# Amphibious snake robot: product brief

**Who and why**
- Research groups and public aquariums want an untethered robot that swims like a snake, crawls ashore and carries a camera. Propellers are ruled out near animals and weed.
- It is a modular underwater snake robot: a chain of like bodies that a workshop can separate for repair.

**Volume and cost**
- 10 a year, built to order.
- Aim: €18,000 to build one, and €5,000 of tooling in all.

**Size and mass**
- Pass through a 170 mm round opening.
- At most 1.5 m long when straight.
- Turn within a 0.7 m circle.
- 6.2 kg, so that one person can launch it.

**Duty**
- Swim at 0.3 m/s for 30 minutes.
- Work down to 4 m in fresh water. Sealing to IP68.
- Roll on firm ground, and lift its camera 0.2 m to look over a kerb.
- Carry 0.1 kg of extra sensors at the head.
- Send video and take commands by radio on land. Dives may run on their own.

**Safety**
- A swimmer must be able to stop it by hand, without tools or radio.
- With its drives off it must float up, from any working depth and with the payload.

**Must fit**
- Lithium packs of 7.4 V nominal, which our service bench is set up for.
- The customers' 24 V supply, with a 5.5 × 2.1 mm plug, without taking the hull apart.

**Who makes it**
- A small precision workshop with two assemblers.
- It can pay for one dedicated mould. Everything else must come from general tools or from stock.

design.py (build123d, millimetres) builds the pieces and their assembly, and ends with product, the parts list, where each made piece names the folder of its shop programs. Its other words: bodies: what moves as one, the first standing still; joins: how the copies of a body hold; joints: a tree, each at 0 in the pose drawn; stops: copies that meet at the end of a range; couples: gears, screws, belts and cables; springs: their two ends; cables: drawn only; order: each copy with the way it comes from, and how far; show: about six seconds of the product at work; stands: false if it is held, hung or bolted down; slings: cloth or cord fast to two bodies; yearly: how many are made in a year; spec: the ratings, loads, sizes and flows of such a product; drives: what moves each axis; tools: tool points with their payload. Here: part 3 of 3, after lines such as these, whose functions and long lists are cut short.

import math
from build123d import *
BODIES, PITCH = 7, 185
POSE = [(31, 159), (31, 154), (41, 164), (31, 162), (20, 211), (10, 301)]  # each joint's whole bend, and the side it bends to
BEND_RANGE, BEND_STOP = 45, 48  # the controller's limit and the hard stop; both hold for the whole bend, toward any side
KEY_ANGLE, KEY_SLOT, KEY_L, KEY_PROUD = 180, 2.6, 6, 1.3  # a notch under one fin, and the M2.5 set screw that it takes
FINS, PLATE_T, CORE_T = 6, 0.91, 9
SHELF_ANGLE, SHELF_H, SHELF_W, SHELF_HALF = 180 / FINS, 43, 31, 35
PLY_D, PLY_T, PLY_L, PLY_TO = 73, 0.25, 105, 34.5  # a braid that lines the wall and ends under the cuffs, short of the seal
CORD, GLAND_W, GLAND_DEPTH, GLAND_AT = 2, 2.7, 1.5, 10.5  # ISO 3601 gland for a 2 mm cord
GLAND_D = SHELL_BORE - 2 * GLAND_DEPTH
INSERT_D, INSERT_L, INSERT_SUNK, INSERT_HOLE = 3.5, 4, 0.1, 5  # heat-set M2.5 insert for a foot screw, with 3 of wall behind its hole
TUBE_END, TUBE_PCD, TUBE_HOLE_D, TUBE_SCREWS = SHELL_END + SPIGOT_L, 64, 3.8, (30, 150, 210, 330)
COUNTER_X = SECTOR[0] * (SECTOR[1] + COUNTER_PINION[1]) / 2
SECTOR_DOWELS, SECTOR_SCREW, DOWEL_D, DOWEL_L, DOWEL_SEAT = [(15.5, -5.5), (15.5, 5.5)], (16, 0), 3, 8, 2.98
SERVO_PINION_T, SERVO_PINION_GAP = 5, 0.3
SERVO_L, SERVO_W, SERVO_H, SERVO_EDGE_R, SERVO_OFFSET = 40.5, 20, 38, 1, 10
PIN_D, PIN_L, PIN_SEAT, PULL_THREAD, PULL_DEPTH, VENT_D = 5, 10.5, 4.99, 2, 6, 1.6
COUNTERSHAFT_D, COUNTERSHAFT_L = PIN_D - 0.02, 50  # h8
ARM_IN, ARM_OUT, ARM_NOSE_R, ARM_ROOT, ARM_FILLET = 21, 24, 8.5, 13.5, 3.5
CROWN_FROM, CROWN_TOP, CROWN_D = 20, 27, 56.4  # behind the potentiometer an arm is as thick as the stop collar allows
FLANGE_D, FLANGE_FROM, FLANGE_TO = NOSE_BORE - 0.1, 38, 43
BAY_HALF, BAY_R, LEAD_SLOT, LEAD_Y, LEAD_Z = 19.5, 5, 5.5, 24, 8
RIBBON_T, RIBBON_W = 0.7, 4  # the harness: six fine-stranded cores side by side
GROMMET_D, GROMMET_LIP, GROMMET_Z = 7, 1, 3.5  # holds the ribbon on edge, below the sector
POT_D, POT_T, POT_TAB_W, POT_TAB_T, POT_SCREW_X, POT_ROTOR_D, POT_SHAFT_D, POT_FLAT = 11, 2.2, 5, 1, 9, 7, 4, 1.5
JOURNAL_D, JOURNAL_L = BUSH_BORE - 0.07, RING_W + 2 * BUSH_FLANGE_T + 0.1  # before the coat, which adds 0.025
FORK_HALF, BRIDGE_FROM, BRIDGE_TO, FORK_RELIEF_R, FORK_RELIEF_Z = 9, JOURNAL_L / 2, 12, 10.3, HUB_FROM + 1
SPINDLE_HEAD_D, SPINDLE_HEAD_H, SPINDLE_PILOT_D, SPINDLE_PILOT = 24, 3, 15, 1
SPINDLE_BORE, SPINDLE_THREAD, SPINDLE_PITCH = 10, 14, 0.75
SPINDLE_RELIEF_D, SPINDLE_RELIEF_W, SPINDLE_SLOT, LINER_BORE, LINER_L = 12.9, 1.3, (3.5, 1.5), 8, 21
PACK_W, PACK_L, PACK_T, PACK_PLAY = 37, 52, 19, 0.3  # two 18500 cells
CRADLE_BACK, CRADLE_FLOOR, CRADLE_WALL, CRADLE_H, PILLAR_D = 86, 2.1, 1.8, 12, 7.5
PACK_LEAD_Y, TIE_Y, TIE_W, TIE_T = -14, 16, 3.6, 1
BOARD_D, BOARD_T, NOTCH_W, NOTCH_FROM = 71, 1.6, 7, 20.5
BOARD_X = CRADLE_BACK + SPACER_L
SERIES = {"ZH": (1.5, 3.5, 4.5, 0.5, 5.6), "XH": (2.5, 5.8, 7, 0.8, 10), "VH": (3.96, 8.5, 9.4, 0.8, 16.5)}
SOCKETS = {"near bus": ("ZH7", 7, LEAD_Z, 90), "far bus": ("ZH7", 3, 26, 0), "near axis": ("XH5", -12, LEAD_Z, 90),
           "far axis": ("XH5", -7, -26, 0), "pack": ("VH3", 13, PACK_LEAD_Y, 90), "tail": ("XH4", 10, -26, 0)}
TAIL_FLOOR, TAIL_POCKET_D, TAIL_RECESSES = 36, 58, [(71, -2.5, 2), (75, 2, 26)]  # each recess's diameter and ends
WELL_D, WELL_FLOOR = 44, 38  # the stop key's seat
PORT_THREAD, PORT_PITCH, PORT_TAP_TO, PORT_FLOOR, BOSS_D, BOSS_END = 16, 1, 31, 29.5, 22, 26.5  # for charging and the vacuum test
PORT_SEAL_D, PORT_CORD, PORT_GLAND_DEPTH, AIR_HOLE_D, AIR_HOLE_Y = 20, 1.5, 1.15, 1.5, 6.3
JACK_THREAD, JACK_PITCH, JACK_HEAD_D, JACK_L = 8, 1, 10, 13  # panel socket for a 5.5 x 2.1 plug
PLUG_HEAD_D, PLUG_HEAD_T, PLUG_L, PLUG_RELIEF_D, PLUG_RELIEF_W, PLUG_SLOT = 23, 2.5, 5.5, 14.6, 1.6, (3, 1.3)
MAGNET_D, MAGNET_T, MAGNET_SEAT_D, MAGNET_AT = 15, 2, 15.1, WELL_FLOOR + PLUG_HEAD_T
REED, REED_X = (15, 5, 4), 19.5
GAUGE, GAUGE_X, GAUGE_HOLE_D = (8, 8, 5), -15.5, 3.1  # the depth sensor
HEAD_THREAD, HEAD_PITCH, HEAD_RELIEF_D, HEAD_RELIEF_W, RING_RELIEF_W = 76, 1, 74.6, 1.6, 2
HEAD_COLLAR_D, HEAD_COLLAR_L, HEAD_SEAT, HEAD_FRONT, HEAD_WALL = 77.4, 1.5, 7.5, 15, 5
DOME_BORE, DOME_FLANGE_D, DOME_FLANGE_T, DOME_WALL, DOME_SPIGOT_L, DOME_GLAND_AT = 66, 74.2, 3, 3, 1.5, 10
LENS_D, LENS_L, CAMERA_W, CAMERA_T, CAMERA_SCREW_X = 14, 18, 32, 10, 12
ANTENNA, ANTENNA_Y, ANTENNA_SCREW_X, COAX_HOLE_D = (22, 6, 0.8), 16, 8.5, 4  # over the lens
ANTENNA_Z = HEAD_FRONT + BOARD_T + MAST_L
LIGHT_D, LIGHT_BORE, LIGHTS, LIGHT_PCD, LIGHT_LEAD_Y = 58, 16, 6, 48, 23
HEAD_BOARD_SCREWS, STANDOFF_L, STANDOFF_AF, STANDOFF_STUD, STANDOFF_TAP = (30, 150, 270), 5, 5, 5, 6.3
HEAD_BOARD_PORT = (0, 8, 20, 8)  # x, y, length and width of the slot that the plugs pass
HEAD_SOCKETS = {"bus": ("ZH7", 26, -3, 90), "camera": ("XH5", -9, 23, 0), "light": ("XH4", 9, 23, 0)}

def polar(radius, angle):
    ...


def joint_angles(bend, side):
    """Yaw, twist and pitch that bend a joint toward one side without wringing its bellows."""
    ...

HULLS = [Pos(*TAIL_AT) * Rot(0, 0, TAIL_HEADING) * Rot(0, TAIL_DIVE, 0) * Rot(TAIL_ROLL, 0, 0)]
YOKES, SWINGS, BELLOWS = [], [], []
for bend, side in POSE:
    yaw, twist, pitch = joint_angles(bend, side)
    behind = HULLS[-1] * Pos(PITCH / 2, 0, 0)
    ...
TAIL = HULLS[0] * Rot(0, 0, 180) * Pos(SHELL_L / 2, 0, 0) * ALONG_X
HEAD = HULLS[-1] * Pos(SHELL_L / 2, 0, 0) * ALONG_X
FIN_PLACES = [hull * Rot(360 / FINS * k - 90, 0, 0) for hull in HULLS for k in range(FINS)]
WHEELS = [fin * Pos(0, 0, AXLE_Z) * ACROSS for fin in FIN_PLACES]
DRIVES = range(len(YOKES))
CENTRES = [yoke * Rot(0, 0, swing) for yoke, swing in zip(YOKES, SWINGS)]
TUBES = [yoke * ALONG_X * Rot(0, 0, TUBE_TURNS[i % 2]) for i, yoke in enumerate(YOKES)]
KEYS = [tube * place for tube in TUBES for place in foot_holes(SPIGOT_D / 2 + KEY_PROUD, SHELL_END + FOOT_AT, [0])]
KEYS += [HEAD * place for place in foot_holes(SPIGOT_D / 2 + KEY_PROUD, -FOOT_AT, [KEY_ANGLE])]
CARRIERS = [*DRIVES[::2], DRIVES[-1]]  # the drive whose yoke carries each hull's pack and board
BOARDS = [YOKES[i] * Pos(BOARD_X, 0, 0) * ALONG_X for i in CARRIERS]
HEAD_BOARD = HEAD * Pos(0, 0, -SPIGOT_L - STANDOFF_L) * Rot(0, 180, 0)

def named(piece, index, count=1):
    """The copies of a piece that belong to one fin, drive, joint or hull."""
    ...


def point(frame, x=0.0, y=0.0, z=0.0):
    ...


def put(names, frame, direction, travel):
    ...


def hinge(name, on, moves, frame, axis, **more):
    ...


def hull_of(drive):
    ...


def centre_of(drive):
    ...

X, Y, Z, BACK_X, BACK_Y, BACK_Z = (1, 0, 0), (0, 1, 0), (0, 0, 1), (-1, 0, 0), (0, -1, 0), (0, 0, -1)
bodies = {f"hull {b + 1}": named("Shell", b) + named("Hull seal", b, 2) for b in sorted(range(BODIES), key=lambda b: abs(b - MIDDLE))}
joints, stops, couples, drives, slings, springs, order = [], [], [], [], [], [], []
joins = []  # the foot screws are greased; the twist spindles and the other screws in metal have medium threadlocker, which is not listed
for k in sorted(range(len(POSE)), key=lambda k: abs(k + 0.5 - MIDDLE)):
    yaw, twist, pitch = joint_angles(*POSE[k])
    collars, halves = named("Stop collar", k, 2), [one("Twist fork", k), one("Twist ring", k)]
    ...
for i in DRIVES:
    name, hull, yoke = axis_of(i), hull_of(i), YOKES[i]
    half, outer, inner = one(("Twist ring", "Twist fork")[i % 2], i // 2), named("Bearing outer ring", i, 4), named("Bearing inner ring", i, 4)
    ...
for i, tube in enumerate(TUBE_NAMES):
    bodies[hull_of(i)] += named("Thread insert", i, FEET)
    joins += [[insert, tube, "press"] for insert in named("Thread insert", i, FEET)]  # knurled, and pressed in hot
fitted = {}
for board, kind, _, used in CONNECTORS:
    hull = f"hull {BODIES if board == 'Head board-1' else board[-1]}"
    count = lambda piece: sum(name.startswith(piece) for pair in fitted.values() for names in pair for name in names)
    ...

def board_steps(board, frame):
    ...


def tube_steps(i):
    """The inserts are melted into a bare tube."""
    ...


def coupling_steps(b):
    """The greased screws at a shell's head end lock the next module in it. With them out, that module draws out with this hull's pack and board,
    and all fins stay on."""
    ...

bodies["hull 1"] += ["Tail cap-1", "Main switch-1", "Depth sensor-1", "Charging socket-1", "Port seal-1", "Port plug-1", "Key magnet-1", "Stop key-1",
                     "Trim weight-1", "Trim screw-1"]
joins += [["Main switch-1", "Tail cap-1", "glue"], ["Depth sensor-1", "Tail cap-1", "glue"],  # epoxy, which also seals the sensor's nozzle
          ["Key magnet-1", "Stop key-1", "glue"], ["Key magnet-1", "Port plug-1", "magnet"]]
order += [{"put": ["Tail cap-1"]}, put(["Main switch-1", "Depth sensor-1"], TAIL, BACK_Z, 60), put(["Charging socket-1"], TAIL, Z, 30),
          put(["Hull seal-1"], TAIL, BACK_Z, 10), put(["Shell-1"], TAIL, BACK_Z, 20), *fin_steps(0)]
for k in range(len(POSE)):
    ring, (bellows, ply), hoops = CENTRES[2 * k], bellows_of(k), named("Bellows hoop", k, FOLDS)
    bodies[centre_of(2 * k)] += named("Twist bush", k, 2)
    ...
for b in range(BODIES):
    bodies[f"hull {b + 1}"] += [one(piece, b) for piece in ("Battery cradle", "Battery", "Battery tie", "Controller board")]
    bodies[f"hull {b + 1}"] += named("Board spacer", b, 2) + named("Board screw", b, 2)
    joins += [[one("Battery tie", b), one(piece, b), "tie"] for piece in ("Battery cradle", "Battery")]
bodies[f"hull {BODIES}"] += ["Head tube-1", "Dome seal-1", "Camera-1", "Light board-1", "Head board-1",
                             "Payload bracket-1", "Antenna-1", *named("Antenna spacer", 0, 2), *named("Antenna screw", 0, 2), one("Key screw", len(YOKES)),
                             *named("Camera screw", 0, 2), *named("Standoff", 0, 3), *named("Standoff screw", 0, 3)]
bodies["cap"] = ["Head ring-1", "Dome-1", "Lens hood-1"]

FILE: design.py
joints.append(hinge("cap", f"hull {BODIES}", "cap", HEAD, Z, type="screw", pitch=HEAD_PITCH, range=[0, 360 * (HEAD_SEAT - HEAD_COLLAR_L) / HEAD_PITCH],
                    comes_out=True, holds_by=["Dome seal-1", "Dome-1"]))  # it comes off for repairs
joins += [["Lens hood-1", "Dome-1", "glue"], ["Head ring-1", "Dome-1", "glue"]]  # the ring with an elastic adhesive
order += [{"group": "head", "steps": [
              *tube_steps(len(TUBES)), put(["Camera-1"], HEAD, BACK_Z, 50), put(["Light board-1"], HEAD, Z, 20), put(named("Camera screw", 0, 2), HEAD, Z, 30),
              put(named("Antenna spacer", 0, 2), HEAD, Z, 15), put(["Antenna-1"], HEAD, Z, 10), put(named("Antenna screw", 0, 2), HEAD, Z, 25),
              put(named("Key screw", len(YOKES)), KEYS[-1], Z, 10),
              put(named("Standoff", 0, 3), HEAD, BACK_Z, 12), put(named("Hull seal", 2 * BODIES - 1), HEAD, BACK_Z, 15), *board_steps("Head board-1", HEAD_BOARD),
              put(named("Standoff screw", 0, 3), HEAD, BACK_Z, 15), put(fitted["Head board-1"][1], HEAD, BACK_Z, 12), put(["Dome seal-1"], HEAD, Z, 20)]},
          put(["@head"], HEAD, Z, 50), *coupling_steps(BODIES - 1),
          {"group": "cap", "steps": [{"put": ["Dome-1"]}, put(["Head ring-1"], HEAD, Z, 40), put(["Lens hood-1"], HEAD, Z, 10)]},
          put(["@cap"], HEAD, Z, 35)]  # thread and seal have silicone grease

# The fins and their wheels
for f in range(len(FIN_PLACES)):
    hull, wheel = f"hull {f // FINS + 1}", f"wheel {f + 1}"
    bodies[hull] += named("Fin plate", f, 2) + named("Fin screw", f, 6) + named("Foot screw", f, 4) + named("Fin core", f) + named("Fin post", f, 3)
    bodies[wheel] = named("Wheel", f)
    joints.append(hinge(wheel, hull, wheel, WHEELS[f], Z))

# The closed hull must hold 0.3 bar of vacuum, drawn at the port, for ten minutes; then the port is plugged
order += [put(["Port seal-1"], TAIL, Z, 10), put(["Port plug-1"], TAIL, Z, 15),
          {"group": "key", "steps": [{"put": ["Stop key-1"]}, put(["Key magnet-1"], TAIL, BACK_Z, 10)]}, put(["@key"], TAIL, Z, 10)]


def lead(d, finish, corners, radius=None):
    """A cable through (body, point) corners, each rounded to a radius, or to 3.2 diameters."""
    spots = [Vector(at) for _, at in corners]
    runs = [(b - a).normalized() for a, b in zip(spots, spots[1:])]
    through = [(corners[0][0], spots[0], runs[0])]
    for (body, _), at, before, after in zip(corners[1:], spots[1:], runs, runs[1:]):
        reach = (radius or 3.2 * d) * math.tan(math.radians(before.get_angle(after)) / 2)
        if (at - before * reach - through[-1][1]).length > 1:
            through.append((body, at - before * reach, before))
        through.append((body, at + after * reach, after))
    through = [stop for stop in through if (stop[1] - spots[-1]).length > 1] + [(corners[-1][0], spots[-1], runs[-1])]
    return {"d": d, "finish": finish, "through": [[body, [round(v, 2) for v in at], [round(v, 3) for v in run]] for body, at, run in through]}


def via(body, frame, spots):
    return [(body, point(frame, *spot)) for spot in spots]


MOTOR_LEAD_D, POT_LEAD_D, WIRE_D, HEAD_LEAD_D = 2, 1, 1.2, 2.5
PACK_LEADS = [(1.8, "red rubber", -1), (1.8, "black rubber", 0), (1.2, "white rubber", 1)]  # plus, minus and thermistor, one to a contact
ZH_PITCH, XH_PITCH, VH_PITCH = [SERIES[series][0] for series in ("ZH", "XH", "VH")]
BUS_TOP, AXIS_TOP, PACK_TOP = [BOARD_T + SERIES[series][-1] for series in ("ZH", "XH", "VH")]
LOOP_X = BOARD_X + AXIS_TOP + 3.2 * MOTOR_LEAD_D
RIBBON_FREE, RIBBON_R = 55.5, 9 * RIBBON_T  # its length from the joint's centre to a grommet, and its tightest bend in the whole swing
# Service loops of the leads from a hull's other end, in the axes of the board's yoke: with them the board comes 60 out of the shell
BUS_LOOP = [(110, -LEAD_Z, -LEAD_Y), (110, -2, -3), (111, 27, -3), (113, 18, 16), (112, -22, 10), (109, -16, 29)]
AXIS_LOOP = [(117, -LEAD_Z, 26.5), (119, -LEAD_Z, 8), (119, 22, 8), (118, 22, -8), (115, -28, -8), (111, -20, -26)]
RADIO_SOCKET = (6, -6, BOARD_T + 3.2)  # U.FL, on the head board's radio module


def to_plug(i, use, y, aside=0.0):
    """From beside the servo of drive i to its plug: a turn over the near board, or a service loop to the far one."""
    b = (i + 1) // 2
    near = CARRIERS[b] == i
    spots = [(LOOP_X, y, LEAD_Z)] if near else {"bus": BUS_LOOP, "axis": AXIS_LOOP}[use]
    plug = SOCKETS[("near " if near else "far ") + use][1:3]
    return (via(hull_of(i), YOKES[CARRIERS[b]] * Pos(aside, 0, 0), spots + [(LOOP_X, *plug)])
            + via(hull_of(i), YOKES[CARRIERS[b]], [(BOARD_X + {"bus": BUS_TOP, "axis": AXIS_TOP}[use], *plug)]))


def bus_half(i):
    """From the hollow spindle, in an S past the guard, through the grommet, which grips it, to a board. The ribbon stands on edge and bends
    only about the pivot's axis; its cores are parted in the spindle, where they turn by a quarter, and behind the grommet."""
    def bow(slack):
        return (via(centre_of(i), CENTRES[i], [(BRIDGE_TO + 1 + 6 * slack, 2.5 - 7.5 * slack, 0)])
                + via(hull_of(i), YOKES[i], [(COUNTER_X + 1 - 14 * slack, LEAD_Y, GROMMET_Z)]))

    def length(slack):
        spots = [point(CENTRES[i]), *[at for _, at in bow(slack)], point(YOKES[i], FLANGE_FROM - GROMMET_LIP, LEAD_Y, GROMMET_Z)]
        return FilletPolyline(*map(tuple, spots), radius=RIBBON_R).length
    slack = min((step / 20 for step in range(21)), key=lambda slack: abs(length(slack) - RIBBON_FREE))
    return bow(slack) + via(hull_of(i), YOKES[i], [(FLANGE_TO + 3 * GROMMET_LIP, LEAD_Y, GROMMET_Z)]) + to_plug(i, "bus", LEAD_Y)


# Rails, in every hull: PACK 7.4 V, 4.5 A peak, from its protected pack through a 10 A plug and a 5 A fuse; VM, the same behind the board's
#   power switch; 3V3, 0.1 A, from the board's regulator. CHARGE, 24 V, 0.13 A a hull, comes along the bus from the socket in the tail's port.
# Each pack: a charger chip on its board, 0.3 A to 8.3 V; it stops by its timer, and outside 0 to 40 C by the pack's thermistor.
# Each servo (1.5 ohm): a MOSFET bridge of its hull's board, by its red lead. A shunt amplifier holds it to 2.2 A and reports the current; the
#   processor allows more than 1 A (1.5 W) for 10 s. Each potentiometer: 3V3 and an ADC input, by its flat grey lead to the same XH5 plug.
#   There are no brakes.
# Bus (CHARGE, GND, ON, CAN high, CAN low, neighbour line): one blue ribbon through each joint. The lead to the head board adds VM, 0.5 A.
# Camera: 5 V and USB from the head board. Lights: VM, 60 mA, switched by the head board. Antenna: a coaxial lead to the radio module.
# Depth sensor: 3V3 and an ADC input of the tail's board, by a flat grey lead. The head board has an attitude sensor, each controller a leak probe.
# Stop: the key's magnet holds the reed switch shut, which feeds ON from the tail's pack, 4 mA. Each board's power switch needs about 4 V there,
#   so a pulled key, a broken core or a core on GND cuts the drives, and leak water can't start them.
# The radio works only with the head lifted out of the water. A dive is steered by depth and attitude, and ends after a set time, at 4.5 m or
#   at a leak: the robot swims up, and floats up if the drives stop.
cables = [lead(RIBBON_T, "blue rubber", bus_half(2 * k)[::-1] + bus_half(2 * k + 1), RIBBON_R) for k in range(len(POSE))]
for i in DRIVES:
    motor_x, past_tube, on_arm, on_crown = TUBE_END - 3, TUBE_END + 3, ARM_OUT + 0.6, CROWN_TOP + 0.6
    pot_way = [(POT_SCREW_X + POT_TAB_W / 2, 0, on_arm), (CROWN_FROM - 5, 0, on_arm), (CROWN_FROM - 1, 0, on_crown), (past_tube, 0, on_crown),
               (past_tube, -24.5, on_arm), (past_tube + 1, -24.5, LEAD_Z)]
    cables += [lead(MOTOR_LEAD_D, "red rubber", via(hull_of(i), YOKES[i], [(motor_x, -SERVO_L / 2, LEAD_Z), (motor_x, -26.8, LEAD_Z)]) + to_plug(i, "axis", -26.8)),
               lead(POT_LEAD_D, "grey rubber", via(hull_of(i), YOKES[i], pot_way) + to_plug(i, "axis", -24.5, -1.5))]
for b, i in enumerate(CARRIERS):
    pack_x, plug_x, plug_y = CRADLE_BACK - CRADLE_FLOOR - PACK_T / 2, BOARD_X + PACK_TOP, SOCKETS["pack"][1]
    for d, finish, pin in PACK_LEADS:
        close, spread = PACK_LEAD_Y + 1.8 * pin, PACK_LEAD_Y + VH_PITCH * pin
        corners = [(pack_x, PACK_W / 2, close), (pack_x, 27, close), (plug_x + 6, 27, close), (plug_x + 6, plug_y, spread), (plug_x, plug_y, spread)]
        cables.append(lead(d, finish, via(hull_of(i), YOKES[i], corners)))
TAIL_LEADS = [(POT_LEAD_D, "grey rubber", "far axis", 1, GAUGE_X, TAIL_FLOOR - GAUGE[2]),  # socket, contact from its middle, and the x and z of the other end
              (WIRE_D, "red rubber", "tail", -1.5, -1.5, PORT_FLOOR - JACK_L), (WIRE_D, "black rubber", "tail", -0.5, 1.5, PORT_FLOOR - JACK_L),
              (WIRE_D, "white rubber", "tail", 0.5, REED_X - 3, TAIL_FLOOR - REED[2]), (WIRE_D, "white rubber", "tail", 1.5, REED_X + 3, TAIL_FLOOR - REED[2])]
TAIL_LOOP = [(-22, 0, -32), (0, 24, -28), (22, 0, -23), (0, -22, -17), (-20, 0, -11), (0, 22, -5)]
for k, (d, finish, use, contact, x, z) in enumerate(TAIL_LEADS):
    plug, coil = (SOCKETS[use][1] + contact * XH_PITCH, SOCKETS[use][2]), Pos(0, 0, 2 * k)
    cables.append(lead(d, finish, via("hull 1", BOARDS[0], [(*plug, AXIS_TOP)]) + via("hull 1", BOARDS[0] * coil, [(*plug, AXIS_TOP + 5)])
                       + via("hull 1", TAIL * coil, TAIL_LOOP) + via("hull 1", TAIL, [(x, 0, 8), (x, 0, z)])))
far_bus, head = SOCKETS["far bus"][1:3], f"hull {BODIES}"
cables += [lead(d, finish, via(head, YOKES[-1] * Pos(0, aside, 0), [(BOARD_X + BUS_TOP, *far_bus), (LOOP_X + 6, *far_bus)])
                + via(head, HEAD_BOARD * Pos(aside / 3, -aside / 3, 0), [(-4, -21, BUS_TOP + 1), (27, -21, BUS_TOP + 12)])
                + via(head, HEAD_BOARD * Pos(0, aside, 0), [(*HEAD_SOCKETS["bus"][1:3], BUS_TOP + 12), (*HEAD_SOCKETS["bus"][1:3], BUS_TOP)]))
           for d, finish, aside in ((WIRE_D, "black rubber", -2 * ZH_PITCH), (HEAD_LEAD_D, "blue rubber", 0), (WIRE_D, "red rubber", 3 * ZH_PITCH))]
for use, start in (("camera", [(5, HEAD_BOARD_PORT[1], HEAD_FRONT - HEAD_WALL - CAMERA_T)]),
                   ("light", [(0, LIGHT_LEAD_Y, HEAD_FRONT), (0, LIGHT_LEAD_Y, -3), (-5, HEAD_BOARD_PORT[1], -14)])):
    plug = HEAD_SOCKETS[use][1:3]
    cables.append(lead(MOTOR_LEAD_D, "black rubber", via(head, HEAD, start)
                       + via(head, HEAD_BOARD, [(-start[-1][0], HEAD_BOARD_PORT[1], AXIS_TOP + 6.5), (*plug, AXIS_TOP + 6.5), (*plug, AXIS_TOP)])))
cables.append(lead(WIRE_D, "grey rubber", via(head, HEAD, [(0, ANTENNA_Y, ANTENNA_Z), (0, ANTENNA_Y, -3), (0, HEAD_BOARD_PORT[1], -14)])
                   + via(head, HEAD_BOARD, [(0, HEAD_BOARD_PORT[1], AXIS_TOP - 2), (*RADIO_SOCKET[:2], AXIS_TOP - 2), RADIO_SOCKET])))


def swim(phase):
    """One moment of the wave that runs from head to tail: wide in yaw, flatter in pitch."""
    move = {}
    for k, pose in enumerate(POSE):
        cos, sin = polar(1, phase + 45 * k)
        yaw, pitch = 0.7 * BEND_RANGE * cos, 0.3 * BEND_RANGE * sin
        twist = math.degrees(2 * math.atan(math.tan(math.radians(yaw / 2)) * math.tan(math.radians(pitch / 2))))
        for name, to, now in zip(("yaw", "twist", "pitch"), (yaw, twist, pitch), joint_angles(*pose)):
            move[f"{name} {k + 1}"] = round(to - now, 1)
    return {"move": move, "seconds": 0.4, "steady": True}


def thread(male, d, pitch, start, end):
    return {"male": male, "d": d, "pitch": pitch, "from": list(start), "to": list(end)}


def made(name, material, finish, **more):
    return {name: {"folder": name.lower().replace(" ", "_"), "material": material, "finish": finish, **more}}


def bought(name, material, finish, grams, **more):
    return {"bought": name, "material": material, "finish": finish, "grams": grams, **more}


GOLD, BLACK, ACETAL, GEAR_STEEL = "gold anodised aluminium", "black plastic", "acetal (POM)", "case-hardening steel 16MnCr5"
SERVO = "coreless DC servo gear motor, standard size, aluminium case, without end stop, 7.4 V 1 A, 0.68 N m (3.4 N m at stall), 525 deg/s"
BALL_BEARING = "flanged ball bearing F695ZZ 5x13x4"
POT = "hollow-shaft potentiometer 10 kOhm, 333 deg, with flat lead"
BRAID = f"rubberised polyester braid, tubular, {PLY_D} x {PLY_T}, {PLY_L} long, 150 g/m2 of yarn at 45 deg in uncured chloroprene"

product = {
    "name": "Amphibious snake robot",
    "yearly": 10,
    "pieces": {
        **made("Shell", "aluminium 6061-T6", GOLD),
        **made("Fin plate", "aluminium 5052-H32", GOLD),
        **made("Payload bracket", "aluminium 5052-H32", GOLD),
        **made("Fin core", "foam", "black paint"),
        **made("Fin post", "stainless steel 316", "stainless steel"),
        **made("Wheel", ACETAL, BLACK),
        **{name: piece for bend in sorted({bend for bend, _ in POSE}) for name, piece in made(f"Bellows {bend}", "rubber CR", "black rubber").items()},
        **made("Bellows hoop", "stainless steel 304", "stainless steel"),
        **made("Cuff", "aluminium 6061-T6", "black anodised aluminium"),
        **made("Connecting tube", ACETAL, BLACK),
        **made("Screw sleeve", "aluminium 7075-T6", "aluminium"),
        **made("Yoke", "aluminium 7075-T6", "aluminium"),
        **made("Gear guard", "PETG", "grey plastic"),
        **made("Stop collar", "aluminium 6061-T6", "aluminium"),
        **made("Twist ring", "aluminium 7075-T6", "aluminium"),
        **made("Twist fork", "aluminium 7075-T6", "aluminium",
               threads=[thread(False, SPINDLE_THREAD, SPINDLE_PITCH, (BRIDGE_FROM + SPINDLE_PILOT + 0.5, 0, 0), (BRIDGE_TO, 0, 0))]),
        **made("Twist spindle", "aluminium 7075-T6", "aluminium",
               threads=[thread(True, SPINDLE_THREAD, SPINDLE_PITCH, (0, 0, -JOURNAL_L / 2 - SPINDLE_PILOT - SPINDLE_RELIEF_W), (0, 0, -BRIDGE_TO))]),
        **made("Pivot pin", "stainless steel 303", "stainless steel"),
        **made("Sector", GEAR_STEEL, "blackened steel"),
        **made("Counter pinion", GEAR_STEEL, "blackened steel"),
        **made("Counter wheel", GEAR_STEEL, "blackened steel"),
        **made("Servo pinion", GEAR_STEEL, "blackened steel"),
        **made("Battery cradle", "PETG", "grey plastic"),
        **made("Trim weight", "brass C360", "brass"),
        **made("Controller board", "FR4", "green plastic"),
        **made("Head board", "FR4", "green plastic"),
        **made("Light board", "FR4", BLACK),
        **made("Tail cap", "aluminium 6061-T6", GOLD, threads=[thread(False, PORT_THREAD, PORT_PITCH, (0, 0, WELL_FLOOR - PORT_GLAND_DEPTH), (0, 0, PORT_TAP_TO))]),
        **made("Port plug", "stainless steel 430", "stainless steel", threads=[thread(True, PORT_THREAD, PORT_PITCH, (0, 0, -PLUG_RELIEF_W), (0, 0, -PLUG_L))]),
        **made("Stop key", "aluminium 6061-T6", GOLD),
        **made("Head tube", ACETAL, BLACK, threads=[thread(True, HEAD_THREAD, HEAD_PITCH, (0, 0, HEAD_COLLAR_L + HEAD_RELIEF_W), (0, 0, HEAD_SEAT))]),
        **made("Head ring", "aluminium 6061-T6", "black anodised aluminium",
               threads=[thread(False, HEAD_THREAD, HEAD_PITCH, (0, 0, HEAD_COLLAR_L + 1.3), (0, 0, HEAD_SEAT + DOME_FLANGE_T - RING_RELIEF_W))]),
        **made("Dome", "acrylic", "clear"),
        **made("Lens hood", "acrylic", BLACK),
        "Fin screw": {"bought": "ISO7045 M2.5x5", "finish": "stainless steel"},
        "Foot screw": {"bought": "ISO7045 M2.5x6", "finish": "stainless steel"},
        "Thread insert": {"bought": f"INSERT M2.5x{INSERT_L}", "material": "stainless steel 303", "finish": "stainless steel"},
        "Tube screw": {"bought": "ISO4762 M2.5x20"},
        "Sector screw": {"bought": "ISO7380 M3x8"},
        "Servo screw": {"bought": "ISO4762 M3x8"},
        "Set screw": {"bought": "ISO4026 M3x4"},
        "Key screw": {"bought": f"ISO4026 M2.5x{KEY_L}", "finish": "stainless steel"},
        "Collar screw": {"bought": "ISO4762 M2x6"},
        "Guard screw": {"bought": "ISO4762 M2x6"},
        "Trim screw": {"bought": "ISO7045 M2.5x8"},
        "Key magnet": {"bought": f"MAGNET {MAGNET_D}x{MAGNET_T}"},
        "Charging socket": {"bought": "JACK 5.5x2.1"},
        "Sensor screw": {"bought": "ISO7045 M2x4"},
        "Antenna screw": {"bought": "ISO7045 M2x16", "material": "PA6", "finish": BLACK},
        "Board screw": {"bought": "ISO4762 M2.5x25"},
        "Camera screw": {"bought": "ISO4762 M2.5x12"},
        "Standoff screw": {"bought": "ISO7045 M2.5x5"},
        "Countershaft": {"bought": f"ISO2338 {PIN_D}x{COUNTERSHAFT_L}"},
        "Sector dowel": {"bought": f"ISO2338 {DOWEL_D}x{DOWEL_L}"},
        "Hull seal": {"bought": f"ORING {GLAND_D - 1:g}x{CORD}", "material": "rubber NBR"},
        "Dome seal": {"bought": f"ORING {DOME_BORE - 2 * GLAND_DEPTH - 1:g}x{CORD}", "material": "rubber NBR"},
        "Port seal": {"bought": f"ORING {PORT_SEAL_D - 2 * PORT_CORD:g}x{PORT_CORD}", "material": "rubber NBR"},
        **{f"Bellows ply {bend}": bought(BRAID, "rubber CR", "black rubber", 8.2) for bend, _ in POSE},
        "Pinion screw": bought("flanged button head screw M3 x 6", "steel", "blackened steel", 0.6, threads=[thread(True, 3, 0.5, (0, 0, 0), (0, 0, -6))]),
        "Bearing outer ring": bought(BALL_BEARING, "bearing steel 100Cr6", "steel", 2.1),
        "Bearing inner ring": bought(BALL_BEARING, "bearing steel 100Cr6", "steel", 0.6),
        "Twist bush": bought("flanged plain bush iglidur GFM-1820-06, 18 x 20 x 6", "PA6-GF30", "grey plastic", 0.8),
        "Servo case": bought(SERVO, "aluminium 6061-T6", "black anodised aluminium", 65),
        "Servo output": bought(SERVO, "steel", "steel", 3,
                               threads=[thread(False, 3, 0.5, (0, 0, SERVO_PINION_GAP + SERVO_PINION_T - 0.5), (0, 0, SERVO_PINION_GAP + SERVO_PINION_T - 8))]),
        "Potentiometer case": bought(POT, "PBT-GF30", "blue plastic", 0.6),
        "Potentiometer rotor": bought(POT, "PBT-GF30", "white plastic", 0.1),
        "Battery": bought("lithium-ion battery pack 2S 18500, 7.4 V 1.6 Ah, 6 A, with protection, balancer and thermistor", "PVC", "blue plastic", 74),
        "Battery tie": bought("cable tie 3.6 x 200", "PA6", "white plastic", 0.6, flexible=True),
        "Harness bush": bought("rubber cable sleeve 8 x 10, 21 long", "rubber CR", "black rubber", 0.8),
        "Grommet": bought("split rubber grommet for 4 x 0.7 flat cable, for a 5.5 hole in a 5 mm wall", "rubber EPDM", "black rubber", 0.2),
        "Antenna": bought("printed antenna 2.4 GHz, 22 x 6, with U.FL lead", "FR4", BLACK, 0.2),
        "Antenna spacer": bought("nylon spacer 2.2 x 4 x 8", "PA6", BLACK, 0.1),
        "Board spacer": bought("nylon spacer 2.7 x 5 x 4", "PA6", "white plastic", 0.1),
        "Standoff": bought("hexagon standoff M2.5 x 5, male and female", "brass C360", "brass", 1,
                           threads=[thread(True, 2.5, 0.45, (0, 0, 0), (0, 0, -STANDOFF_STUD)), thread(False, 2.5, 0.45, (0, 0, STANDOFF_L), (0, 0, 0.8))]),
        **{f"{half} {kind}": bought(f"JST {kind[:2]} {half.lower()}, {kind[2:]} ways, {amps} A a pin", "PA6", "white plastic", grams)
           for half in ("Socket", "Plug") for kind, amps, grams in (("XH4", 3, 0.4), ("XH5", 3, 0.5), ("VH3", 10, 1), ("ZH7", 1, 0.2))},
        "Main switch": bought("reed switch, normally open, flat case, 100 V 0.5 A, shuts at 2 mT", "PBT-GF30", BLACK, 1),
        "Depth sensor": bought("gel-filled pressure sensor, 2 bar absolute, 3.3 V 3 mA, analogue output, with flat lead", "PPS-GF40", BLACK, 1),
        "Camera": bought("CCD camera module with wide-angle lens, USB, 5 V 0.2 A", "aluminium 6061-T6", "black paint", 22,
                         threads=[thread(False, 2.5, 0.45, (s * CAMERA_SCREW_X, 0, 0), (s * CAMERA_SCREW_X, 0, -7)) for s in (-1, 1)]),
    },
    "bodies": bodies,
    "joins": joins,
    "joints": joints,
    "stops": stops,
    "couples": couples,
    "drives": drives,
    "slings": slings,
    "springs": springs,
    "tools": [{"on": "Payload bracket-1", "at": point(HULLS[-1], z=-SHELF_H), "payload_kg": 0.1}],
    "stands": False,
    "cables": cables,
    "order": order,
    "show": [swim(120 + 45 * step) for step in range(16)],
    "spec": {"grams": 6200, "volts": 7.4, "ip": 68},
}
